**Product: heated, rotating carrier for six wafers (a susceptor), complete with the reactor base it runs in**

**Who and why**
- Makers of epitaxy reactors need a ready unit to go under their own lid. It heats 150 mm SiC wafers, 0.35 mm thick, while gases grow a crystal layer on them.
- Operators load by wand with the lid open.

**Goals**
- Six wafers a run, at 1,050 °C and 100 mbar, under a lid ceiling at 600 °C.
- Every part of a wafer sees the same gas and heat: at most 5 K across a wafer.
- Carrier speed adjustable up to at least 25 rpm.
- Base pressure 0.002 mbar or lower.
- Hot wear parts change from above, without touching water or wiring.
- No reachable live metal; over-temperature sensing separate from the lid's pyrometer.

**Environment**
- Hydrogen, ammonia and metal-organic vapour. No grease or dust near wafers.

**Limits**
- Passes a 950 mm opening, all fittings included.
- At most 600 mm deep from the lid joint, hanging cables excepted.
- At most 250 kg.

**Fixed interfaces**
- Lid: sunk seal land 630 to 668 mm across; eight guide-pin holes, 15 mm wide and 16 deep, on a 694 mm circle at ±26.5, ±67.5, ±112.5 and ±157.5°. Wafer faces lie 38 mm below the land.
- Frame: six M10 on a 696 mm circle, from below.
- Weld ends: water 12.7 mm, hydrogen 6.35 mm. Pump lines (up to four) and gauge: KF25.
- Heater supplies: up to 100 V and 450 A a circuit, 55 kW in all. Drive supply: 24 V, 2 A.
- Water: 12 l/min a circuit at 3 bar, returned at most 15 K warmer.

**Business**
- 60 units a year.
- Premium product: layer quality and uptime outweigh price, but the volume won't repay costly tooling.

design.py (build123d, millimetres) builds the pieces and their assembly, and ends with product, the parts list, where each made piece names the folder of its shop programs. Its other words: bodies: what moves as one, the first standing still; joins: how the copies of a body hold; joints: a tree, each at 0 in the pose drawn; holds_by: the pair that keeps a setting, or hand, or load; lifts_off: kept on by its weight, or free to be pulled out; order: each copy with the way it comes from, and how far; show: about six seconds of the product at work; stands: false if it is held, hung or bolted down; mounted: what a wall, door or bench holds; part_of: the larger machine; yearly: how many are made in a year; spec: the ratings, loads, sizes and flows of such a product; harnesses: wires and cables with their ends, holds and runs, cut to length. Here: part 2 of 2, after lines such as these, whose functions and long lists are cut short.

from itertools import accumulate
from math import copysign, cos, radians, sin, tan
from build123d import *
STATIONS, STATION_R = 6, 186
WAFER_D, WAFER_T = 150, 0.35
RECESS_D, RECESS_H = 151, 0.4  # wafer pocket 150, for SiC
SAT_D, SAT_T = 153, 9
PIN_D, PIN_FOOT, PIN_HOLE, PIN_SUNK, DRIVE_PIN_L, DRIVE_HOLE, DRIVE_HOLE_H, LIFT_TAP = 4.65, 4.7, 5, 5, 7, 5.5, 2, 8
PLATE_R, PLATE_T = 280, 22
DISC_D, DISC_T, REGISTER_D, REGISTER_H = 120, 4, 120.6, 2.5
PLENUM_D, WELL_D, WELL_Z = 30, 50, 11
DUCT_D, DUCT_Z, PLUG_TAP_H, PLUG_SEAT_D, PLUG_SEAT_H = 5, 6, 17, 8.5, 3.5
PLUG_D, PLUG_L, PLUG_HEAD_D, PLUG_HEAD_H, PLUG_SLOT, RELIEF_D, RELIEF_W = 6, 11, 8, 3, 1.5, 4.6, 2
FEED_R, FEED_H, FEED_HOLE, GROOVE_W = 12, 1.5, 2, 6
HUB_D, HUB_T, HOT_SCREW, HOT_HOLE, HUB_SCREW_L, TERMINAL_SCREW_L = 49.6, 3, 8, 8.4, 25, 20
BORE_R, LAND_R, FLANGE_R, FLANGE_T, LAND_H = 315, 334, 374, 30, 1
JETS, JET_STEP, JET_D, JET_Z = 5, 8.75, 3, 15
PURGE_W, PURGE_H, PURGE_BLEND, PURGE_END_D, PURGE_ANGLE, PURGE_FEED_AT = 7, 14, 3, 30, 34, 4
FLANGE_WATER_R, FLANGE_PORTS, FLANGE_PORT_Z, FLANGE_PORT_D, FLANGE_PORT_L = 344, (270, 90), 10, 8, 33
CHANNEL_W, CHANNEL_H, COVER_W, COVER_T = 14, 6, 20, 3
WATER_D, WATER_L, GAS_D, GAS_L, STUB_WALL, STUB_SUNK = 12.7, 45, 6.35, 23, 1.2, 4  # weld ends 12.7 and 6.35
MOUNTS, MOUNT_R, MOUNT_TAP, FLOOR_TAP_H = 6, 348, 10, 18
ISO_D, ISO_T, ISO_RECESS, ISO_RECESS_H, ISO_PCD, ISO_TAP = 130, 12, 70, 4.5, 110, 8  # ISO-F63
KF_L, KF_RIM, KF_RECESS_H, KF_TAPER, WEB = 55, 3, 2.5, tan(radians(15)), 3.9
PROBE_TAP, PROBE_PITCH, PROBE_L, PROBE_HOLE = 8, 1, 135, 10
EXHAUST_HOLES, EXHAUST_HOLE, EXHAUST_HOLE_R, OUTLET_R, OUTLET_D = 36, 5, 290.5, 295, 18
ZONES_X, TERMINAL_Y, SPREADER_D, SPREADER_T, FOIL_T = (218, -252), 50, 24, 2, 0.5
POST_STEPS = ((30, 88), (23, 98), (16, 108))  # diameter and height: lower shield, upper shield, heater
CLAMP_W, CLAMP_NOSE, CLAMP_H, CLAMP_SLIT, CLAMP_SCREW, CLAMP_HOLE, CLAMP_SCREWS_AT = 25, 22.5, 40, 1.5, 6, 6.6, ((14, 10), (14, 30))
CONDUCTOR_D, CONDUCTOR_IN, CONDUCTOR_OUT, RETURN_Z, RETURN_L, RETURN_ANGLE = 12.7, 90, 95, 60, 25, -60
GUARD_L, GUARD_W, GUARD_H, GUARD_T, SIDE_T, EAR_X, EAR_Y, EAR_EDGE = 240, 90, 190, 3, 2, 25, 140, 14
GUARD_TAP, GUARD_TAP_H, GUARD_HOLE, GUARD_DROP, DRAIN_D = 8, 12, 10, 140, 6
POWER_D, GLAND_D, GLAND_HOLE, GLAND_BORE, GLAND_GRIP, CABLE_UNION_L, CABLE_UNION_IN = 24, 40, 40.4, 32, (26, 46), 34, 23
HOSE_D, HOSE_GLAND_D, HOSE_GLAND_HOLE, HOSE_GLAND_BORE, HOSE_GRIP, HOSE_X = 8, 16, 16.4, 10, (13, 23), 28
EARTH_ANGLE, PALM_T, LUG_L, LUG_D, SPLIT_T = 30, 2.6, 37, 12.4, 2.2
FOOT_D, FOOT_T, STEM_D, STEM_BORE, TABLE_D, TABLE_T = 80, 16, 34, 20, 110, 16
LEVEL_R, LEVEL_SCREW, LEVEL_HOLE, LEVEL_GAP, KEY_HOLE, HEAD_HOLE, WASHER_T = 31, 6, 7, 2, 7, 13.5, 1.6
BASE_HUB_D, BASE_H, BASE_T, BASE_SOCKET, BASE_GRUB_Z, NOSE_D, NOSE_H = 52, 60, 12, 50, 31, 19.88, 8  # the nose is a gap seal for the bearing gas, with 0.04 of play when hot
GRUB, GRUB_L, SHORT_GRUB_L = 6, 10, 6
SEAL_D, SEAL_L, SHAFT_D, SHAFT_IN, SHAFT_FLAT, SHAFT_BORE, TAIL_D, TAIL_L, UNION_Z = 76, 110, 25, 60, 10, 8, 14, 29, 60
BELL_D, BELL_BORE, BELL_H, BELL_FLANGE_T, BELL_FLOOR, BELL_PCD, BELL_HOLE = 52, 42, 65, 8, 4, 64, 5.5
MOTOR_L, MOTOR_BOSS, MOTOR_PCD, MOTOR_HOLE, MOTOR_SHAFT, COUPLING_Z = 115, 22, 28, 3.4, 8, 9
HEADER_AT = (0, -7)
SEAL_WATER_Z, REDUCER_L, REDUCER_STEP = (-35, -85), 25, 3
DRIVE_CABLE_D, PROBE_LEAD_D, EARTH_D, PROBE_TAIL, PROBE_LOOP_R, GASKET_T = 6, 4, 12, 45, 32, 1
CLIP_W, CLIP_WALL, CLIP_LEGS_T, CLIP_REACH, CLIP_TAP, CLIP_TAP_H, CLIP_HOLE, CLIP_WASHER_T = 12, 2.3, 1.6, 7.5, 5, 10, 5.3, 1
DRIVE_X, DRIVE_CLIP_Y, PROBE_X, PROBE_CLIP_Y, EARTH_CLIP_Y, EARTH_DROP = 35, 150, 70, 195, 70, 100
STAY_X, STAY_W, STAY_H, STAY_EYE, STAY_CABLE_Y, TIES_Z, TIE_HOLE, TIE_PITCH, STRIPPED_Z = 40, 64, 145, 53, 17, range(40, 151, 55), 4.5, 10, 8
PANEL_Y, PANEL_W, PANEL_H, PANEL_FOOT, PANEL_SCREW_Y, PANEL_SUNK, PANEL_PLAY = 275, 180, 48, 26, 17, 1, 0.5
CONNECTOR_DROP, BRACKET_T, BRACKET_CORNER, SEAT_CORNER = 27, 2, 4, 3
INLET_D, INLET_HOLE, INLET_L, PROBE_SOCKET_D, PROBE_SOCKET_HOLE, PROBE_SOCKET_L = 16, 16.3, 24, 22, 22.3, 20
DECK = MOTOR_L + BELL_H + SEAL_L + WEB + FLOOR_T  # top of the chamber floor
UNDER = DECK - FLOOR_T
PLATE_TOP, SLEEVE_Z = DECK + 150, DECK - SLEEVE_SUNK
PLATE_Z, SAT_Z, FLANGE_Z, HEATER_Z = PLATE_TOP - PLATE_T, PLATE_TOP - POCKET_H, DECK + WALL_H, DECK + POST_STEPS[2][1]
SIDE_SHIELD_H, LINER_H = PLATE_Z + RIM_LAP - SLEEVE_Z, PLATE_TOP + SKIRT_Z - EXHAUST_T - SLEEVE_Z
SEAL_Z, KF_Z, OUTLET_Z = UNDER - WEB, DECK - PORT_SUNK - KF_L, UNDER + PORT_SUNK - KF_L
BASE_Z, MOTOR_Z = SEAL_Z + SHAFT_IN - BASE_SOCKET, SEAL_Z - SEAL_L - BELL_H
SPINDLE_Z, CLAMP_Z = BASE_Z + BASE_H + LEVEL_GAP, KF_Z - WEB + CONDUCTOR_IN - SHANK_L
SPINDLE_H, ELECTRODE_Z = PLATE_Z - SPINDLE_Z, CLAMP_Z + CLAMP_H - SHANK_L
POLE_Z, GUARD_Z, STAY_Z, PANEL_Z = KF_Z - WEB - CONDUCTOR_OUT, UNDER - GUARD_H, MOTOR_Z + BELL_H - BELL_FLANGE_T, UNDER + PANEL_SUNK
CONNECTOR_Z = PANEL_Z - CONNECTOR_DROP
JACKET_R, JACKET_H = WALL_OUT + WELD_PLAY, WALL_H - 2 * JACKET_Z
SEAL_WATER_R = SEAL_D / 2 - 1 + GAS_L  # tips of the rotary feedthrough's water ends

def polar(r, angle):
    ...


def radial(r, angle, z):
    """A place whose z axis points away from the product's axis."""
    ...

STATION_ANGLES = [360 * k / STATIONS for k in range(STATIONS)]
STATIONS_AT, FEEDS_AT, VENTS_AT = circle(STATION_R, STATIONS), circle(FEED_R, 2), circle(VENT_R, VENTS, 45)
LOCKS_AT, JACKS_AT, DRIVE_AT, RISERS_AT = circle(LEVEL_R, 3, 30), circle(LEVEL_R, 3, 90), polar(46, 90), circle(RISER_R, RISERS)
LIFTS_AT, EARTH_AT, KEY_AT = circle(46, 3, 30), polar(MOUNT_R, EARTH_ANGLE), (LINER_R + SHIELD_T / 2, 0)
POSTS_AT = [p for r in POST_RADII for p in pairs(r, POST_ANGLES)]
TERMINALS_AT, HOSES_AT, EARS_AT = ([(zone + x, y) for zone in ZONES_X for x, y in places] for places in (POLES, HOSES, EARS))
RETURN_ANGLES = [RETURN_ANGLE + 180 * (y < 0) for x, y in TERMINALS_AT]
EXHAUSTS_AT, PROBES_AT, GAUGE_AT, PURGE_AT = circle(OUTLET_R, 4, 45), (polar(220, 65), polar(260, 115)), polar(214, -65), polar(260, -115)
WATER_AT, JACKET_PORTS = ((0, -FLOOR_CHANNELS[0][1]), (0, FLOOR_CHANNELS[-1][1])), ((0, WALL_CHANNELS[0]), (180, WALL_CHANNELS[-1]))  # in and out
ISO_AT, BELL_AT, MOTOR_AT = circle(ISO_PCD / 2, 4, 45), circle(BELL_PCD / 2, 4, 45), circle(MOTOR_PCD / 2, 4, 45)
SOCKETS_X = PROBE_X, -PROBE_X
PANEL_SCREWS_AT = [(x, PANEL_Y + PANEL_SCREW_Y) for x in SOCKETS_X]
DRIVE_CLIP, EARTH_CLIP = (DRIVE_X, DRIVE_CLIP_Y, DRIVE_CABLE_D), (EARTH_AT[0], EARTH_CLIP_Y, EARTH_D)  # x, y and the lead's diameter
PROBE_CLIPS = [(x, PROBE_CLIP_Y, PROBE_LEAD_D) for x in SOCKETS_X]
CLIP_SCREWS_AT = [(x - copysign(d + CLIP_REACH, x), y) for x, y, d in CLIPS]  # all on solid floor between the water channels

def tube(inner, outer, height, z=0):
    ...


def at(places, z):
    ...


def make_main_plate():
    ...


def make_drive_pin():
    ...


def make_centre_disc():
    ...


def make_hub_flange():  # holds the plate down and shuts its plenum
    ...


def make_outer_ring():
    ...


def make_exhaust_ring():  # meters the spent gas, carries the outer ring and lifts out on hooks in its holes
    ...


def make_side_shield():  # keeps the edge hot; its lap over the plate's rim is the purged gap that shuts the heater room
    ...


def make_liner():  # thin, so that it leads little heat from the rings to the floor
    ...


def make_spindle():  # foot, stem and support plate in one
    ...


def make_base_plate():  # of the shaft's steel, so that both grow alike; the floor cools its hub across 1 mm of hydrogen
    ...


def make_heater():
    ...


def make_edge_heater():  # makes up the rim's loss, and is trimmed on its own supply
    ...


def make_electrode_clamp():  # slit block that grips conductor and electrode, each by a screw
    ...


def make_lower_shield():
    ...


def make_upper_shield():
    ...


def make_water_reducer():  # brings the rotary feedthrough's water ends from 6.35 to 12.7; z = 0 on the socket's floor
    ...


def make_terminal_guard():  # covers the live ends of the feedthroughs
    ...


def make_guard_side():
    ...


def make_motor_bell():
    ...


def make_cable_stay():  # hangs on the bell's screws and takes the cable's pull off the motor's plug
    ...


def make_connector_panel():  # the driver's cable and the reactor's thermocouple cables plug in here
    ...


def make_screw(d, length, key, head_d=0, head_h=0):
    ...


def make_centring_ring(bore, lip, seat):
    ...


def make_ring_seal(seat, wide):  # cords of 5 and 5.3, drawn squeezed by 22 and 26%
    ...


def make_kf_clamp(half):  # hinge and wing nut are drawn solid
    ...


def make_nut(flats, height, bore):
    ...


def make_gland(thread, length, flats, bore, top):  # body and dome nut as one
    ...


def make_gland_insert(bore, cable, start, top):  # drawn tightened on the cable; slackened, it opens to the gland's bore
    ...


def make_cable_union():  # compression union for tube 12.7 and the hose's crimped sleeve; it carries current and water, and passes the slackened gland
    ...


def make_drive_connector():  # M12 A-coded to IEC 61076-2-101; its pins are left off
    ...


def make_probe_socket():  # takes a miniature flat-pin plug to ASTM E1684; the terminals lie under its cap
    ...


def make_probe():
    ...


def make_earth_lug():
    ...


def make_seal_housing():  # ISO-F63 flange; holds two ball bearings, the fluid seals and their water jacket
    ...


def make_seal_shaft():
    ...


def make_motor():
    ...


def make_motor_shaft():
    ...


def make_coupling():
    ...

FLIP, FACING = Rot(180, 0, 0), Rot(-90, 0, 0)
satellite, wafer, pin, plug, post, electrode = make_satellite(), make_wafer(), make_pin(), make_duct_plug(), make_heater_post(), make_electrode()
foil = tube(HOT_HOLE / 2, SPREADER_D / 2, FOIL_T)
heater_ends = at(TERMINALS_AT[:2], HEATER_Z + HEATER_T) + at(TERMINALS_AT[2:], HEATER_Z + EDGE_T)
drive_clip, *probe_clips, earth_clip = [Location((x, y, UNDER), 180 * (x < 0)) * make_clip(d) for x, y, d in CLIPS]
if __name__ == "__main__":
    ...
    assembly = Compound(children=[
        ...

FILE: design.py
        *[p * Rot(0, 0, 90) * make_kf_clamp(Keep.TOP) for p in at(TERMINALS_AT, KF_Z - WEB / 2)],  # KF clamp front
        *[p * Rot(0, 0, 90) * make_kf_clamp(Keep.BOTTOM) for p in at(TERMINALS_AT, KF_Z - WEB / 2)],  # KF clamp back
        *[Pos(x, 0, UNDER) * make_terminal_guard() for x in ZONES_X],  # Terminal guard
        *[Pos(x, 0) * radial(GUARD_W / 2, a, UNDER - GUARD_H / 2) * make_guard_side() for x in ZONES_X for a in (0, 180)],  # Guard side
        *[p * make_cable_union() for p in at(TERMINALS_AT, POLE_Z)],  # Cable union
        *[p * FLIP * make_gland(HOSE_GLAND_D, 10, 19, HOSE_GLAND_BORE, HOSE_GRIP[1]) for p in at(HOSES_AT, GUARD_Z)],  # Hose gland
        *[p * FLIP * make_gland_insert(HOSE_GLAND_BORE, HOSE_D, *HOSE_GRIP) for p in at(HOSES_AT, GUARD_Z)],  # Hose gland insert
        *[p * make_nut(22, 5, HOSE_GLAND_D) for p in at(HOSES_AT, GUARD_Z + GUARD_T)],  # Hose gland nut
        *[p * FLIP * make_gland(GLAND_D, 14, 53, GLAND_BORE, GLAND_GRIP[1]) for p in at(TERMINALS_AT, GUARD_Z)],  # Cable gland
        *[p * FLIP * make_gland_insert(GLAND_BORE, POWER_D, *GLAND_GRIP) for p in at(TERMINALS_AT, GUARD_Z)],  # Cable gland insert
        *[p * make_nut(50, 9.5, GLAND_D) for p in at(TERMINALS_AT, GUARD_Z + GUARD_T)],  # Gland nut
        *[p * FLIP * make_screw(GUARD_TAP, 12, 6, 13, 8) for p in at(EARS_AT, UNDER - GUARD_T)],  # Guard screw
        Pos(*EARTH_AT, UNDER) * Rot(0, 0, -90) * FLIP * make_earth_lug(),  # Earth lug-1
        Pos(*EARTH_AT, UNDER - PALM_T - SPLIT_T) * tube(5.1, 9.05, SPLIT_T),  # Earth washer-1
        Pos(*EARTH_AT, UNDER - PALM_T - SPLIT_T) * FLIP * make_screw(MOUNT_TAP, 20, 8, 16, 10),  # Earth screw-1
        *[p * tube(4.1, 5.75, GASKET_T) for p in at(PROBES_AT, UNDER - GASKET_T)],  # Probe gasket
        *[p * make_probe() for p in at(PROBES_AT, UNDER - GASKET_T)],  # Temperature probe
        Pos(0, PANEL_Y, PANEL_Z) * make_connector_panel(),  # Connector panel-1
        *[p * FLIP * make_screw(CLIP_TAP, 10, 4, 8.5, 5) for p in at(PANEL_SCREWS_AT, PANEL_Z - BRACKET_T)],  # Panel screw
        Pos(DRIVE_X, PANEL_Y, CONNECTOR_Z) * FACING * make_drive_connector(),  # Drive connector-1
        Pos(DRIVE_X, PANEL_Y + BRACKET_T, CONNECTOR_Z) * FACING * make_nut(19, 3, INLET_D),  # Connector nut-1
        *[Pos(x, PANEL_Y + BRACKET_T, CONNECTOR_Z) * FACING * make_probe_socket() for x in SOCKETS_X],  # Probe socket
        *[Pos(x, PANEL_Y, CONNECTOR_Z) * FACING * FLIP * make_nut(27, 4, PROBE_SOCKET_D) for x in SOCKETS_X],  # Socket nut
        drive_clip,  # Drive cable clip-1
        *probe_clips,  # Probe lead clip
        earth_clip,  # Earth lead clip-1
        *[p * FLIP * tube(CLIP_HOLE / 2, 5, CLIP_WASHER_T) for p in at(CLIP_SCREWS_AT, UNDER - CLIP_LEGS_T)],  # Clip washer
        *[p * FLIP * make_screw(CLIP_TAP, 10, 4, 8.5, 5) for p in at(CLIP_SCREWS_AT, UNDER - CLIP_LEGS_T - CLIP_WASHER_T)],  # Clip screw
        Pos(0, 0, UNDER - WEB / 2) * make_centring_ring(67, 69.7, 75.6),  # ISO ring-1
        Pos(0, 0, UNDER - WEB / 2) * make_ring_seal(75.6, 6.3),  # ISO seal-1
        Pos(0, 0, SEAL_Z) * tube(44.1, 47.5, WEB),  # ISO outer ring-1
        Pos(0, 0, SEAL_Z) * make_seal_housing(),  # Rotary feedthrough-1
        *[radial(SEAL_WATER_R, 180, SEAL_Z + z) * make_water_reducer() for z in SEAL_WATER_Z],  # Water reducer
        Pos(0, 0, SEAL_Z) * make_seal_shaft(),  # Drive shaft-1
        *[p * FLIP * make_screw(ISO_TAP, 30, 6, 13, 8) for p in at(ISO_AT, SEAL_Z - ISO_T)],  # Flange screw
        Pos(0, 0, MOTOR_Z) * make_motor_bell(),  # Motor bell-1
        Pos(0, 0, MOTOR_Z) * make_motor(),  # Gear motor-1
        Pos(0, 0, MOTOR_Z) * make_motor_shaft(),  # Motor shaft-1
        Pos(0, 0, MOTOR_Z + COUPLING_Z) * make_coupling(),  # Coupling-1
        *[p * make_screw(3, 10, 2.5, 5.5, 3) for p in at(MOTOR_AT, MOTOR_Z + BELL_FLOOR)],  # Motor screw
        Pos(STAY_X, 0, STAY_Z) * Rot(0, 0, 90) * make_cable_stay(),  # Cable stay-1
        *[p * FLIP * make_screw(5, 16, 4, 8.5, 5) for p in at(BELL_AT, STAY_Z - BRACKET_T)],  # Bell screw
        Pos(0, 0, BASE_Z) * make_base_plate(),  # Base plate-1
        radial(SHAFT_FLAT + GRUB_L, 0, BASE_Z + BASE_GRUB_Z) * make_screw(GRUB, GRUB_L, 3),  # Set screw-1
        radial(SHAFT_FLAT + GRUB_L + SHORT_GRUB_L, 0, BASE_Z + BASE_GRUB_Z) * make_screw(GRUB, SHORT_GRUB_L, 3),  # Jam screw-1
        Pos(0, 0, SPINDLE_Z) * make_spindle(),  # Spindle-1
        *[p * make_screw(LEVEL_SCREW, 16, 3) for p in at(JACKS_AT, BASE_Z + BASE_H + 16)],  # Jack screw
        *[p * tube(3.2, 6, WASHER_T) for p in at(LOCKS_AT, SPINDLE_Z + FOOT_T)],  # Foot washer
        *[p * make_screw(LEVEL_SCREW, 30, 5, 10, 6) for p in at(LOCKS_AT, SPINDLE_Z + FOOT_T + WASHER_T)],  # Lock screw
        *[p * electrode for p in at(TERMINALS_AT, ELECTRODE_Z)],  # Electrode
        *[p * Rot(0, 0, 90) * make_electrode_clamp() for p in at(TERMINALS_AT, CLAMP_Z)],  # Electrode clamp
        *[p * Pos(0, y) * radial(CLAMP_W / 2, 0, z) * make_screw(CLAMP_SCREW, 25, 5, 10, 6) for p in at(TERMINALS_AT, CLAMP_Z) for y, z in CLAMP_SCREWS_AT],  # Electrode screw
        *[p * post for p in at(POSTS_AT, DECK)],  # Heater post
        Pos(0, 0, DECK + POST_STEPS[0][1]) * make_lower_shield(),  # Lower shield-1
        Pos(0, 0, DECK + POST_STEPS[1][1]) * make_upper_shield(),  # Upper shield-1
        Pos(0, 0, HEATER_Z) * make_heater(),  # Heater-1
        Pos(0, 0, HEATER_Z) * make_edge_heater(),  # Edge heater-1
        *[p * foil for p in at(TERMINALS_AT, HEATER_Z - FOIL_T) + heater_ends],  # Foil washer
        *[p * Pos(0, 0, FOIL_T) * tube(HOT_HOLE / 2, SPREADER_D / 2, SPREADER_T) for p in heater_ends],  # Terminal washer
        *[p * Pos(0, 0, FOIL_T + SPREADER_T) * make_screw(HOT_SCREW, TERMINAL_SCREW_L, 5, 13, 5) for p in heater_ends],  # Terminal screw
        Pos(0, 0, SLEEVE_Z) * make_side_shield(),  # Side shield-1
        Pos(0, 0, SLEEVE_Z) * make_liner(),  # Liner-1
        Pos(0, 0, SLEEVE_Z + LINER_H) * make_exhaust_ring(),  # Exhaust ring-1
        Pos(0, 0, PLATE_Z) * make_main_plate(),  # Main plate-1
        *[radial(PLATE_R - PLUG_SEAT_H, a, PLATE_Z + DUCT_Z) * plug for a in STATION_ANGLES],  # Duct plug
        *[p * pin for p in at(STATIONS_AT, SAT_Z - PIN_SUNK)],  # Pin
        Pos(*DRIVE_AT, PLATE_Z - PIN_SUNK) * make_drive_pin(),  # Drive pin-1
        Pos(0, 0, PLATE_Z + WELL_Z) * make_hub_flange(),  # Hub flange-1
        Pos(0, 0, PLATE_Z + WELL_Z + HUB_T) * make_screw(HOT_SCREW, HUB_SCREW_L, 5, 13, 5),  # Hub screw-1
        Pos(0, 0, PLATE_TOP - REGISTER_H) * make_centre_disc(),  # Centre disc-1
        Pos(0, 0, PLATE_TOP) * make_outer_ring(),  # Outer ring-1
        *[p * satellite for p in at(STATIONS_AT, SAT_Z)],  # Satellite
        *[p * wafer for p in at(STATIONS_AT, SAT_Z + SAT_T - RECESS_H)],  # Wafer
    ])


def copies(name, last, first=1):
    return [f"{name}-{k}" for k in range(first, last + 1)]


def made(material, finish, *names, **more):
    return {n: {"folder": n.lower().replace(" ", "_"), "material": material, "finish": finish, **more} for n in names}


def bought(name, material, finish, **more):
    return {"bought": name, "material": material, "finish": finish, **more}


def threads(male, d, pitch, places, z0, z1):
    return [{"male": male, "d": d, "pitch": pitch, "from": [*p, z0], "to": [*p, z1]} for p in places]


def put(names, way, travel):
    return {"put": names if isinstance(names, list) else [names], "from": way, "travel": travel}


def wire_end(on, by, place, out, **more):
    return {"on": on, "by": by, "at": place, "out": out, **more}


def clip_hold(copy, x, y, d):
    return {"by": copy, "at": [x, y, UNDER - CLIP_WALL - d / 2], "along": BACK}


def pole_line(name, k, pole, length, gland, place, grip, **cable):
    """From a feedthrough through its gland to the reactor; it hangs straight and free as far as the guard slides down."""
    z = GUARD_Z - sum(grip) / 2
    return {"name": name, "after": f"Cable union-{k}",
            "ends": {"pole": pole, "reactor": {"by": "open", "at": [*place, z - GUARD_DROP], "out": ABOVE}},
            "holds": {"gland": {"by": f"{gland} insert-{k}", "at": [*place, z], "along": BELOW, "after": "Guard screw-1"}},
            "runs": [["pole", length, "gland", GUARD_DROP, "reactor"]],
            "cables": [{"from": "pole", "to": "reactor", **cable}]}


def heater_cable(k, net, amps):  # a copper rope in the hose that feeds the pole: 8 A/mm2 at most, in 2 l/min of water
    place = TERMINALS_AT[k - 1]
    pole = wire_end(f"Feedthrough conductor-{k}", "fitting", [*place, POLE_Z - CABLE_UNION_L], BELOW, drawn=f"Cable union-{k}")
    return pole_line(f"Heater cable {net}", k, pole, 66.2, "Cable gland", place, GLAND_GRIP, kind="1x50 water-cooled power cable", d=POWER_D, cores=[[net, "1", "1", "black", amps]])


def return_hose(k, net):  # its water is live at the pole, and passes 1.5 m of hose before the earthed manifold
    angle = RETURN_ANGLES[k - 1]
    mouth = Vector(*TERMINALS_AT[k - 1], KF_Z - WEB - RETURN_Z) + polar(RETURN_L, angle)
    pole = wire_end(f"Feedthrough conductor-{k}", "fitting", [*mouth], [*polar(1, angle), 0])
    return pole_line(f"Return hose {net}", k, pole, 148, "Hose gland", HOSES_AT[k - 1], HOSE_GRIP, kind="blue insulating PU hose 8x5", d=HOSE_D)


def earth_lead():  # with as much copper as a heater cable; the guards are bonded to the floor by their bare screws
    x, y = EARTH_AT
    return {"name": "Earth lead", "after": "Earth screw-1",
            "ends": {"floor": wire_end("Earth screw-1", "ring M10", [x, y - LUG_L, UNDER - LUG_D / 2], FRONT, drawn="Earth lug-1"),
                     "reactor": {"by": "open", "at": [x, 0, UNDER - EARTH_DROP], "out": ABOVE}},
            "holds": {"clip": clip_hold("Earth lead clip-1", *EARTH_CLIP)},
            "runs": [["floor", 67.2, "clip", 134, "reactor"]],
            "wires": [["PE", "floor.1", "reactor.1", "50 mm2 green-yellow flex"]]}


def probe_lead(k, zone, loop):  # the loop leaves the probe unloaded and gives length to strip anew; colours to IEC 60584-3; the reactor earths the screen
    (x, y), socket_x, tail = PROBES_AT[k - 1], SOCKETS_X[k - 1], UNDER - GASKET_T - PROBE_TAIL
    cores = ("+", "orange"), ("-", "white"), ("_SCREEN", "grey")
    return {"name": f"Probe lead {zone}", "after": f"Temperature probe-{k}",
            "ends": {"probe": wire_end(f"Temperature probe-{k}", "lead", [x, y, tail], BELOW),
                     "panel": wire_end(f"Probe socket-{k}", "screw", [socket_x, PANEL_Y + BRACKET_T - PROBE_SOCKET_L, CONNECTOR_Z], FRONT, row=[1, 0, 0])},
            "holds": {"clip": clip_hold(f"Probe lead clip-{k}", *PROBE_CLIPS[k - 1])},
            "runs": [["probe", loop, [x, y - PROBE_LOOP_R, tail - PROBE_LOOP_R], [socket_x, PROBE_CLIP_Y - 1.5 * PROBE_LOOP_R, tail], "clip", 66, "panel"]],
            "cables": [{"kind": "2x0.22 screened twisted orange silicone type S compensating cable", "d": PROBE_LEAD_D, "from": "probe", "to": "panel",
                        "cores": [[f"TC_{zone}{pole}", str(pin), str(pin), colour, 0] for pin, (pole, colour) in enumerate(cores, 1)]}]}


def drive_cable():  # the pairs are motor, A with 0 V and B with 5 V; their screens end on the M12 shell, and are cut back under the sleeve
    x = STAY_X + DRIVE_CABLE_D / 2
    cores = [["MOTOR+", "1", "7", "pink", 1], ["ENC_0V", "2", "1", "white", 0.02], ["ENC_A", "3", "2", "brown", 0.01],
             ["ENC_B", "4", "3", "green", 0.01], ["ENC_5V", "5", "4", "yellow", 0.02], ["MOTOR-", "6", "8", "grey", 1]]
    return {"name": "Drive cable", "after": "Connector nut-1",
            "ends": {"motor": wire_end("Gear motor-1", "JST PH 6", [*HEADER_AT, MOTOR_Z - MOTOR_L], BELOW, row=[1, 0, 0]),
                     "jacket": {"by": "strip", "at": [x, STAY_CABLE_Y, STRIPPED_Z], "along": BELOW},
                     "panel": wire_end("Connector panel-1", "M12 8", [DRIVE_X, PANEL_Y - INLET_L, CONNECTOR_Z], FRONT, drawn="Drive connector-1")},
            "holds": {**{f"tie{k}": {"tie": "Cable stay-1", "at": [x, STAY_CABLE_Y, z], "along": ABOVE} for k, z in enumerate(TIES_Z, 1)},
                      "clip": clip_hold("Drive cable clip-1", *DRIVE_CLIP)},
            "runs": [{"via": ["motor", 85, "jacket"], "cover": "braid"},
                     ["jacket", TIES_Z[0] - STRIPPED_Z, "tie1", TIES_Z.step, "tie2", TIES_Z.step, "tie3", 215, "clip", 105, "panel"]],
            "wires": [[net, f"motor.{pin}", f"jacket.{pin}", f"AWG24 {colour}", amps] for net, pin, _, colour, amps in cores],
            "cables": [{"kind": "6x0.22 cable of three screened twisted pairs", "d": DRIVE_CABLE_D, "from": "jacket", "to": "panel", "cores": cores}]}


STEEL, EACH = "stainless steel 316L", range(1, STATIONS + 1)
ABOVE, BELOW, BACK, FRONT = [0, 0, 1], [0, 0, -1], [0, 1, 0], [0, -1, 0]
HEATER_POLES = (1, "MAIN_A", 300), (2, "MAIN_B", 300), (3, "EDGE_A", 400), (4, "EDGE_B", 400)  # feedthrough, net, amps
ROTARY = "water-cooled magnetic-fluid rotary vacuum feedthrough ISO-F63, bored shaft 25, with gas union"
POWER = "water-cooled power feedthrough KF40, coaxial nickel-plated copper conductor 12.7, 1000 A"
GLAND, HOSE_GLAND = "nylon gland M40x1.5 with locknut, grips 22 to 32", "nylon gland M16x1.5, long thread, with locknut, grips 4.5 to 10"
MOTOR = "dc gear motor, suppressed, with encoder and JST PH 6 header, 36 x 115, 24 V 24 W, 60 rpm, 3 N m"
INLET = "circular connector M12 A, 8 male pins, screened shell, rear mount M16x1.5 with nut, 30 V, 2 A"
PROBE_SOCKET = "miniature thermocouple panel socket, type S, two poles and screen, screw terminals, M22x1.5 with nut"
KF_RING, ISO_RING = "centering ring KF40, stainless with EPDM O-ring", "centering ring ISO63, stainless with EPDM O-ring and outer ring"
KF25_PORT = bought("vacuum flange with weld stub KF25, 55 long", STEEL, "stainless", grams=88)
FLOOR_PORTS = [*copies("Exhaust port", 4), "Gauge port-1", *copies("Power port", 4)]
POSTS, OUTLET, TERMINALS = copies("Heater post", len(POSTS_AT)), [*EXHAUSTS_AT[0], OUTLET_Z + 5], range(1, 5)
FLANGE_ENDS_R = FLANGE_R - STUB_SUNK + WATER_L

product = {
    "name": "Six-wafer graphite susceptor in its reactor base",
    "yearly": 60,
    "part_of": "epitaxy reactor",
    "stands": False,
    "mounted": ["Chamber floor-1"],
    "pieces": {
        **made("graphite", "#4e4e57 sic", "Main plate", threads=[
            {"male": False, "d": PLUG_D, "pitch": 1, "from": [*polar(PLATE_R - PLUG_SEAT_H, a), DUCT_Z], "to": [*polar(PLATE_R - PLUG_TAP_H, a), DUCT_Z]} for a in STATION_ANGLES]),
        **made("graphite", "#26262a sic", "Satellite"),
        **made("graphite", "#8a8582 sic", "Centre disc"),
        **made("graphite", "#5f5c60 sic", "Outer ring"),
        **made("graphite", "#4e4e57 sic", "Exhaust ring", "Spindle", "Heater", "Edge heater"),
        **made("graphite", "#4e4e57 sic", "Duct plug", threads=threads(True, PLUG_D, 1, [(0, 0)], -RELIEF_W, -PLUG_L)),
        **made("molybdenum", "steel", "Pin", "Drive pin", "Hub flange", "Electrode", "Lower shield", "Upper shield", "Side shield", "Liner"),
        **made("ceramic Al2O3", "white", "Heater post"),
        **made(STEEL, "stainless", "Chamber floor", "Channel cover", "Flange cover", "Chamber wall", "Water jacket", "Chamber flange", "Purge strip", "Water stub", "Gas stub", "Water reducer"),
        **made("stainless steel 420", "stainless", "Base plate"),
        **made("copper", "nickel", "Electrode clamp"),
        **made("stainless steel 304", "stainless", "Terminal guard", "Guard side"),
        **made("aluminium 6061-T6", "aluminium", "Motor bell"),
        **made("stainless steel 304", "stainless", "Cable stay", "Connector panel"),
        "Wafer": bought("SiC wafer 150 x 0.35", "ceramic SiC", "#8cb06c crystal", grams=20, prop=True),
        "Exhaust port": KF25_PORT,
        "Gauge port": KF25_PORT,
        "Power port": bought("vacuum flange with weld stub KF40, 55 long", STEEL, "stainless", grams=155),
        "KF ring": bought(KF_RING, "stainless steel 304", "stainless", grams=6),
        "KF seal": bought(KF_RING, "rubber EPDM", "black rubber", grams=5),
        "ISO ring": bought(ISO_RING, "stainless steel 304", "stainless", grams=40),
        "ISO outer ring": bought(ISO_RING, "aluminium", "aluminium", grams=10),
        "ISO seal": bought(ISO_RING, "rubber EPDM", "black rubber", grams=10),
        **{f"KF clamp {half}": bought("hinged clamp for KF40, two halves and wing nut", "aluminium", "aluminium", grams=40) for half in ("front", "back")},
        "Feedthrough flange": bought(POWER, "stainless steel 304", "stainless", grams=63),
        "Feedthrough insulator": bought(POWER, "ceramic", "white", grams=75),
        "Feedthrough conductor": bought(POWER, "copper", "nickel", grams=170),
        "Cable union": bought("silver-plated compression union for tube 12.7, end of a water-cooled power cable 50 mm2, 600 A at 2 l/min", "brass", "nickel", grams=150),
        "Hose gland": bought(HOSE_GLAND, "PA6", "light grey plastic", grams=7, threads=threads(True, HOSE_GLAND_D, 1.5, [(0, 0)], 0, -10)),
        "Hose gland insert": bought(HOSE_GLAND, "rubber", "black rubber", grams=1),
        "Hose gland nut": bought(HOSE_GLAND, "PA6", "light grey plastic", grams=1, threads=threads(False, HOSE_GLAND_D, 1.5, [(0, 0)], 0, 5)),
        "Cable gland": bought(GLAND, "PA6", "light grey plastic", grams=66, threads=threads(True, GLAND_D, 1.5, [(0, 0)], 0, -14)),
        "Cable gland insert": bought(GLAND, "rubber", "black rubber", grams=14),
        "Gland nut": bought(GLAND, "PA6", "light grey plastic", grams=10, threads=threads(False, GLAND_D, 1.5, [(0, 0)], 0, 9.5)),
        "Drive connector": bought(INLET, "brass", "nickel", grams=25, threads=threads(True, INLET_D, 1.5, [(0, 0)], 0, 7)),
        "Connector nut": bought(INLET, "brass", "nickel", grams=3, threads=threads(False, INLET_D, 1.5, [(0, 0)], 0, 3)),
        "Probe socket": bought(PROBE_SOCKET, "PA6-GF30", "orange plastic", grams=10, threads=threads(True, PROBE_SOCKET_D, 1.5, [(0, 0)], 0, -PROBE_SOCKET_L)),
        "Socket nut": bought(PROBE_SOCKET, "PA6-GF30", "black plastic", grams=2, threads=threads(False, PROBE_SOCKET_D, 1.5, [(0, 0)], 0, 4)),
        **{f"{name} clip": bought(f"P-clip {d} mm, band 12 wide, EPDM-lined stainless steel, M5", "stainless steel 304", "stainless", grams=5)
           for name, d in (("Drive cable", DRIVE_CABLE_D), ("Probe lead", PROBE_LEAD_D), ("Earth lead", EARTH_D))},
        "Earth lug": bought("tinned tube lug for 50 mm2, hole M10", "copper", "tin", grams=25),
        "Earth washer": bought("split lock washer M10 DIN 127, stainless", "stainless spring steel 301", "stainless", grams=3),  # drawn flat and closed
        # the lock screws grow as the graphite foot and its jack screws do, and are tightened to 1 N m
        **{name: bought(size, "molybdenum", "steel") for name, size in (("Lock screw", "ISO4762 M6x30"), ("Foot washer", "ISO7089 M6"))},
        # the two foils at each heater end spring back ten times as far as the joint grows or creeps
        "Foil washer": bought("flexible graphite foil washer 24 x 8.4 x 0.5", "graphite", "dark grey", grams=0.1),
        "Terminal washer": bought("large washer ISO7093 M8, 24 x 2, molybdenum", "molybdenum", "steel", grams=8),
        "Jack screw": bought("flat-point socket set screw M6x16, molybdenum", "molybdenum", "steel", threads=threads(True, LEVEL_SCREW, 1, [(0, 0)], 0, -16)),
        "Probe gasket": bought("flat sealing ring DIN 7603 8 x 11.5 x 1, copper, for M8", "copper", "copper", grams=0.5),
        # each probe ends 4 under its zone and only senses, and the reactor's contactor cuts the power; its hexagon is drawn round
        "Temperature probe": bought("over-temperature cut-out thermocouple, type S, closed alumina sheath 3 x 135, M8x1, 1600 C", "stainless steel", "stainless", grams=21, threads=threads(True, PROBE_TAP, PROBE_PITCH, [(0, 0)], 0, 8)),
        "Rotary feedthrough": bought(ROTARY, "stainless steel 304", "stainless", grams=3900, threads=threads(False, 5, 0.8, BELL_AT, -SEAL_L, 12 - SEAL_L)),
        "Drive shaft": bought(ROTARY, "stainless steel 420", "stainless", grams=640),
        "Gear motor": bought(MOTOR, "steel and zinc", "steel", grams=410, threads=threads(False, 3, 0.5, MOTOR_AT, 0, -7)),
        "Motor shaft": bought(MOTOR, "steel C45", "steel", grams=11),
        "Coupling": bought("bellows coupling 4.5 N m, 32 x 40, clamp hubs bored 8 and 14", "aluminium hubs, stainless steel bellows", "aluminium", grams=58),
        **{name: bought(f"{kind} low head socket screw DIN 7984 M8x{length}, molybdenum", "molybdenum", "steel", threads=threads(True, HOT_SCREW, 1.25, [(0, 0)], 0, -length))
           for name, kind, length in (("Hub screw", "solid", HUB_SCREW_L), ("Terminal screw", "vented", TERMINAL_SCREW_L))},
        **{name: bought(size, "stainless steel 316", "stainless") for name, size in (
            ("Flange screw", "ISO4762 M8x30"), ("Bell screw", "ISO4762 M5x16"), ("Motor screw", "ISO4762 M3x10"), ("Guard screw", "ISO4762 M8x12"),
            ("Earth screw", "ISO4762 M10x20"), ("Set screw", "ISO4026 M6x10"), ("Jam screw", "ISO4026 M6x6"), ("Electrode screw", "ISO4762 M6x25"),
            ("Panel screw", "ISO4762 M5x10"), ("Clip screw", "ISO4762 M5x10"), ("Clip washer", "ISO7089 M5"))},
    },
    "bodies": {  # the levelling is drawn set and locked, with no joint of its own
        "chamber": ["Chamber floor-1"],
        "rotor": ["Drive shaft-1", "Motor shaft-1", "Coupling-1", "Base plate-1", "Set screw-1", "Jam screw-1", "Spindle-1", "Drive pin-1",
                  *copies("Jack screw", 3), *copies("Foot washer", 3), *copies("Lock screw", 3),
                  "Main plate-1", *copies("Duct plug", STATIONS), *copies("Pin", STATIONS), "Hub flange-1", "Hub screw-1", "Centre disc-1"],
        **{f"satellite {k}": [f"Satellite-{k}", f"Wafer-{k}"] for k in EACH},
    },
    "joins": [
        # TIG welds: wall, gauge and power ports and strip from inside the chamber, the rest from outside, the exhaust ports with full penetration; the channel cover's seams are dressed flush
        *[[c, "Chamber floor-1", "weld"] for c in ("Channel cover-1", "Chamber wall-1", "Gas stub-2", *FLOOR_PORTS)],
        *[[c, "Chamber flange-1", "weld"] for c in ("Chamber wall-1", "Flange cover-1", "Purge strip-1", "Gas stub-1", *copies("Water stub", 6, 5))],
        *[[c, "Water jacket-1", "weld"] for c in ("Chamber wall-1", *copies("Water stub", 2))],
        *[[c, "Channel cover-1", "weld"] for c in copies("Water stub", 4, 3)],
        *[[c, "Rotary feedthrough-1", "weld"] for c in copies("Water reducer", 2)],
        *[[c, f"Terminal guard-{k}", "weld"] for k in (1, 2) for c in copies("Guard side", 2 * k, 2 * k - 1)],
        *[[c, "Main plate-1", "glue"] for c in copies("Duct plug", STATIONS)],  # graphite cement, baked to carbon, seals and locks the threads
        *[[f"Electrode clamp-{k}", f"{c}-{k}", "clamp"] for k in TERMINALS for c in ("Feedthrough conductor", "Electrode")],
        *[[c, into, "glue"] for name, into in (("Motor screw", "Gear motor-1"), ("Bell screw", "Rotary feedthrough-1")) for c in copies(name, 4)],  # thread lock, on the air side
        *[[f"KF clamp {half}-{k}", f"{c}-{k}", "clamp"] for k in TERMINALS for half in ("front", "back") for c in ("Power port", "Feedthrough flange")],
        *[[f"Cable union-{k}", f"Feedthrough conductor-{k}", "clamp"] for k in TERMINALS],  # the nut draws the ferrule shut on the tube
        *[["Coupling-1", c, "clamp"] for c in ("Drive shaft-1", "Motor shaft-1")],
        *[[c, p, "rests"] for c, posts in (("Lower shield-1", POSTS), ("Upper shield-1", POSTS), ("Heater-1", POSTS[:-4]), ("Edge heater-1", POSTS[-4:])) for p in posts],
        *[[c, "Chamber floor-1", "rests"] for c in (*POSTS, "Side shield-1", "Liner-1")],
        ["Exhaust ring-1", "Liner-1", "rests"],
        ["Outer ring-1", "Exhaust ring-1", "rests"],
        ["Centre disc-1", "Main plate-1", "rests"],
        *[[f"Pin-{k}", "Main plate-1", "rests"] for k in EACH],
        *[[f"Wafer-{k}", f"Satellite-{k}", "rests"] for k in EACH],
    ],
    "joints": [
        {"name": "rotation", "type": "hinge", "on": "chamber", "moves": "rotor", "at": [0, 0, SEAL_Z], "axis": ABOVE},
        *[{"name": f"spin {k}", "type": "hinge", "on": "rotor", "moves": f"satellite {k}", "at": [*p, SAT_Z], "axis": ABOVE, "lifts_off": True, "holds_by": "load"}
          for k, p in zip(EACH, STATIONS_AT)],
    ],
    "harnesses": [  # transformers, fuses, contactors and flow switches are the reactor's; the motor's driver comes loose with the base
        *[heater_cable(*pole) for pole in HEATER_POLES],
        *[return_hose(k, net) for k, net, amps in HEATER_POLES],
        earth_lead(), probe_lead(1, "MAIN", 175), probe_lead(2, "EDGE", 200), drive_cable(),
    ],
    "order": [
        {"put": ["Chamber floor-1"]},
        put("Channel cover-1", BELOW, 20),
        put([*FLOOR_PORTS, "Gas stub-2", *copies("Water stub", 4, 3)], BELOW, 40),
        {"group": "wall", "steps": [{"put": ["Chamber wall-1"]}, put("Water jacket-1", ABOVE, 180),
                                    *[put(c, [*polar(1, a), 0], 40) for c, (a, z) in zip(copies("Water stub", 2), JACKET_PORTS)]]},
        put("@wall", ABOVE, 20),
        {"group": "flange", "steps": [{"put": ["Chamber flange-1"]}, put("Flange cover-1", BELOW, 20), put("Purge strip-1", ABOVE, 40), put("Gas stub-1", [*polar(1, PURGE_FEED_AT), 0], 20),
                                      *[put(c, [*polar(1, a), 0], 20) for c, a in zip(copies("Water stub", 6, 5), FLANGE_PORTS)]]},
        put("@flange", ABOVE, 200),
        put([*copies("KF ring", 4), *copies("KF seal", 4)], BELOW, 20),
        put([f"Feedthrough {c}-{k}" for k in TERMINALS for c in ("flange", "insulator", "conductor")], BELOW, 100),
        put(copies("KF clamp back", 4), [-1, 0, 0], 45),  # the halves swing shut on their hinge
        put(copies("KF clamp front", 4), [1, 0, 0], 45),
        put(copies("Cable union", 4), BELOW, 30),
        *[step for k in (1, 2) for step in (
            {"group": f"guard {k}", "steps": [{"put": [f"Terminal guard-{k}"]}, put(f"Guard side-{2 * k - 1}", [1, 0, 0], 20), put(f"Guard side-{2 * k}", [-1, 0, 0], 20),
                                              *[put(copies(c, 2 * k, 2 * k - 1) + copies(f"{c} insert", 2 * k, 2 * k - 1), BELOW, 200) for c in ("Hose gland", "Cable gland")],
                                              *[put(copies(c, 2 * k, 2 * k - 1), ABOVE, 200) for c in ("Hose gland nut", "Gland nut")]]},
            put(f"@guard {k}", BELOW, GUARD_DROP))],  # threaded on cables and hoses first, it slides up once their joints have passed the water test
        *[put(c, BELOW, 30) for c in (copies("Guard screw", 8), "Earth lug-1", "Earth washer-1", "Earth screw-1", copies("Probe gasket", 2))],

        {"group": "panel", "steps": [{"put": ["Connector panel-1"]}, put(copies("Probe socket", 2), BACK, 40), put(copies("Socket nut", 2), FRONT, 30)]},
        put("@panel", BELOW, 30),
        put(copies("Panel screw", 2), BELOW, 60),
        put(copies("Temperature probe", 2), BELOW, 150),
        put(["ISO ring-1", "ISO seal-1", "ISO outer ring-1"], BELOW, 20),
        {"group": "seal", "steps": [{"put": ["Rotary feedthrough-1", "Drive shaft-1"]}, put(copies("Water reducer", 2), [-1, 0, 0], 20)]},
        put("@seal", BELOW, 80),
        put(copies("Flange screw", 4), BELOW, 140),
        {"group": "drive", "steps": [{"put": ["Gear motor-1", "Motor shaft-1"]}, put("Motor bell-1", ABOVE, 30), put(copies("Motor screw", 4), ABOVE, 80), put("Coupling-1", ABOVE, 70)]},
        put("@drive", BELOW, 40),
        put("Cable stay-1", BELOW, 180),
        put(copies("Bell screw", 4), BELOW, 80),
        put("Drive connector-1", FRONT, 30),
        put("Connector nut-1", BACK, 25),
        *[put(c, BELOW, 30) for c in (["Drive cable clip-1", *copies("Probe lead clip", 2), "Earth lead clip-1"], copies("Clip washer", 4), copies("Clip screw", 4))],
        put("Base plate-1", ABOVE, 200),
        *[put(c, [1, 0, 0], 40) for c in ("Set screw-1", "Jam screw-1")],
        *[put(copies(c, 4), ABOVE, 200) for c in ("Electrode clamp", "Electrode")],
        put(copies("Electrode screw", 8), [1, 0, 0], 30),
        *[put(c, ABOVE, 220) for c in (POSTS, "Lower shield-1", "Upper shield-1", copies("Foil washer", 4), ["Heater-1", "Edge heater-1"], copies("Foil washer", 8, 5),
                                       copies("Terminal washer", 4), copies("Terminal screw", 4), "Side shield-1", "Liner-1", "Exhaust ring-1", "Spindle-1", copies("Jack screw", 3),
                                       copies("Foot washer", 3), copies("Lock screw", 3), "Drive pin-1")],
        {"group": "plate", "steps": [{"put": ["Main plate-1"]}, *[put(f"Duct plug-{k}", [*polar(1, a), 0], 20) for k, a in zip(EACH, STATION_ANGLES)]]},
        *[put(c, ABOVE, 400 + 25 * k) for k, c in enumerate(("@plate", "Hub flange-1", "Hub screw-1", "Centre disc-1", "Outer ring-1",
                                                              *[copies(n, STATIONS) for n in ("Pin", "Satellite", "Wafer")]))],
    ],
    "show": [{"move": {"rotation": 360, **{f"spin {k}": 1440 for k in EACH}}, "seconds": 6, "steady": True}],
    "spec": {
        # rpm is the plate's top speed, and layers are grown at 10; mbar is the base pressure, and growth is at 100
        # volts are the main zone's and watts those of both: 1050 C takes 42 kW under a ceiling at 600 C; the motor has 24 V from the reactor
        "wafer": WAFER_D, "rpm": 30, "volts": 90, "watts": 47000, "range_c": [20, 1050], "mbar": 0.001, "bake_c": 80,
        "hot": {"Heater-1": 1350, "Edge heater-1": 1400, "Main plate-1": 1050},
        "vacuum": ["Chamber floor-1", "Chamber wall-1", "Chamber flange-1"],
        # 20 standard l/min of hydrogen through the gap at the plate's rim keep the process gas out of the heater room
        "wetted": ["Main plate-1", *copies("Satellite", STATIONS), "Centre disc-1", "Outer ring-1", "Exhaust ring-1", "Side shield-1", "Liner-1", *copies("Duct plug", STATIONS),
                   "Chamber flange-1", "Purge strip-1", "Chamber wall-1", "Chamber floor-1", *copies("Exhaust port", 4)],
        "meets": ["H2", "NH3", "metal-organic vapour"],
        "mates": [  # the lid's land and the frame's holes are left off this list
            ["Satellite-1", "wafer pocket 150"],
            ["Chamber floor-1", "ISO-F63 flange", [0, 0, UNDER], BELOW],
            *[[c, "KF25 flange", [*p, OUTLET_Z], BELOW] for c, p in zip(FLOOR_PORTS, EXHAUSTS_AT)],
            ["Gauge port-1", "KF25 flange", [*GAUGE_AT, KF_Z], BELOW],
            ["Gas stub-2", "weld end 6.35", [*PURGE_AT, UNDER + STUB_SUNK - GAS_L], BELOW],
            ["Water stub-3", "weld end 12.7", [*WATER_AT[0], UNDER + COVER_T - WATER_L], BELOW],  # the outlets of floor and flange are like their inlets
            ["Water stub-5", "weld end 12.7", [*polar(FLANGE_ENDS_R, FLANGE_PORTS[0]), FLANGE_Z + FLANGE_PORT_Z], [*polar(1, FLANGE_PORTS[0]), 0]],
            *[[c, "weld end 12.7", [*polar(JACKET_R + WATER_L, a), DECK + z], [*polar(1, a), 0]] for c, (a, z) in zip(copies("Water stub", 2), JACKET_PORTS)],
            ["Gas stub-1", "weld end 6.35", [*polar(FLANGE_R - STUB_SUNK + GAS_L, PURGE_FEED_AT), FLANGE_Z + JET_Z], [*polar(1, PURGE_FEED_AT), 0]],
            ["Rotary feedthrough-1", "weld end 6.35", [0, SEAL_D / 2 + GAS_L, SEAL_Z - UNION_Z], [0, 1, 0]],
            *[[c, "weld end 12.7", [-SEAL_WATER_R - REDUCER_L, 0, SEAL_Z + z], [-1, 0, 0]] for c, z in zip(copies("Water reducer", 2), SEAL_WATER_Z)],
        ],
        "loads": [{"in": "Water jacket-1", "bar": 3}],
        "flows": [  # the bearing gas goes on from the feed groove under the lifted satellite to the vents
            {"of": "hydrogen", "bar": 0.01, "in": [0, SEAL_D / 2 + GAS_L - 2, SEAL_Z - UNION_Z], "out": [STATION_R, FEED_R, SAT_Z - FEED_H / 2], "bore": FEED_H},
            {"of": "hydrogen", "bar": 0.01, "in": [*polar(FLANGE_R - STUB_SUNK + GAS_L - 2, PURGE_FEED_AT), FLANGE_Z + JET_Z], "out": [BORE_R - 1, 0, FLANGE_Z + JET_Z]},
            {"of": "hydrogen", "bar": 0.01, "in": [*PURGE_AT, UNDER + STUB_SUNK - GAS_L + 2], "out": OUTLET},
            {"of": "process gas", "bar": 0.01, "in": [EXHAUST_HOLE_R, 0, PLATE_TOP], "out": OUTLET, "bore": EXHAUST_HOLE},
            {"of": "water", "bar": 3, "bore": 6, **{end: [*polar(JACKET_R + WATER_L - 2, a), DECK + z] for end, (a, z) in zip(("in", "out"), JACKET_PORTS)}},
            {"of": "water", "bar": 3, "bore": 5, **{end: [*p, UNDER + COVER_T - WATER_L + 2] for end, p in zip(("in", "out"), WATER_AT)}},
            {"of": "water", "bar": 3, "bore": 5, **{end: [*polar(FLANGE_ENDS_R - 2, a), FLANGE_Z + FLANGE_PORT_Z] for end, a in zip(("in", "out"), FLANGE_PORTS)}},
        ],
    },
}
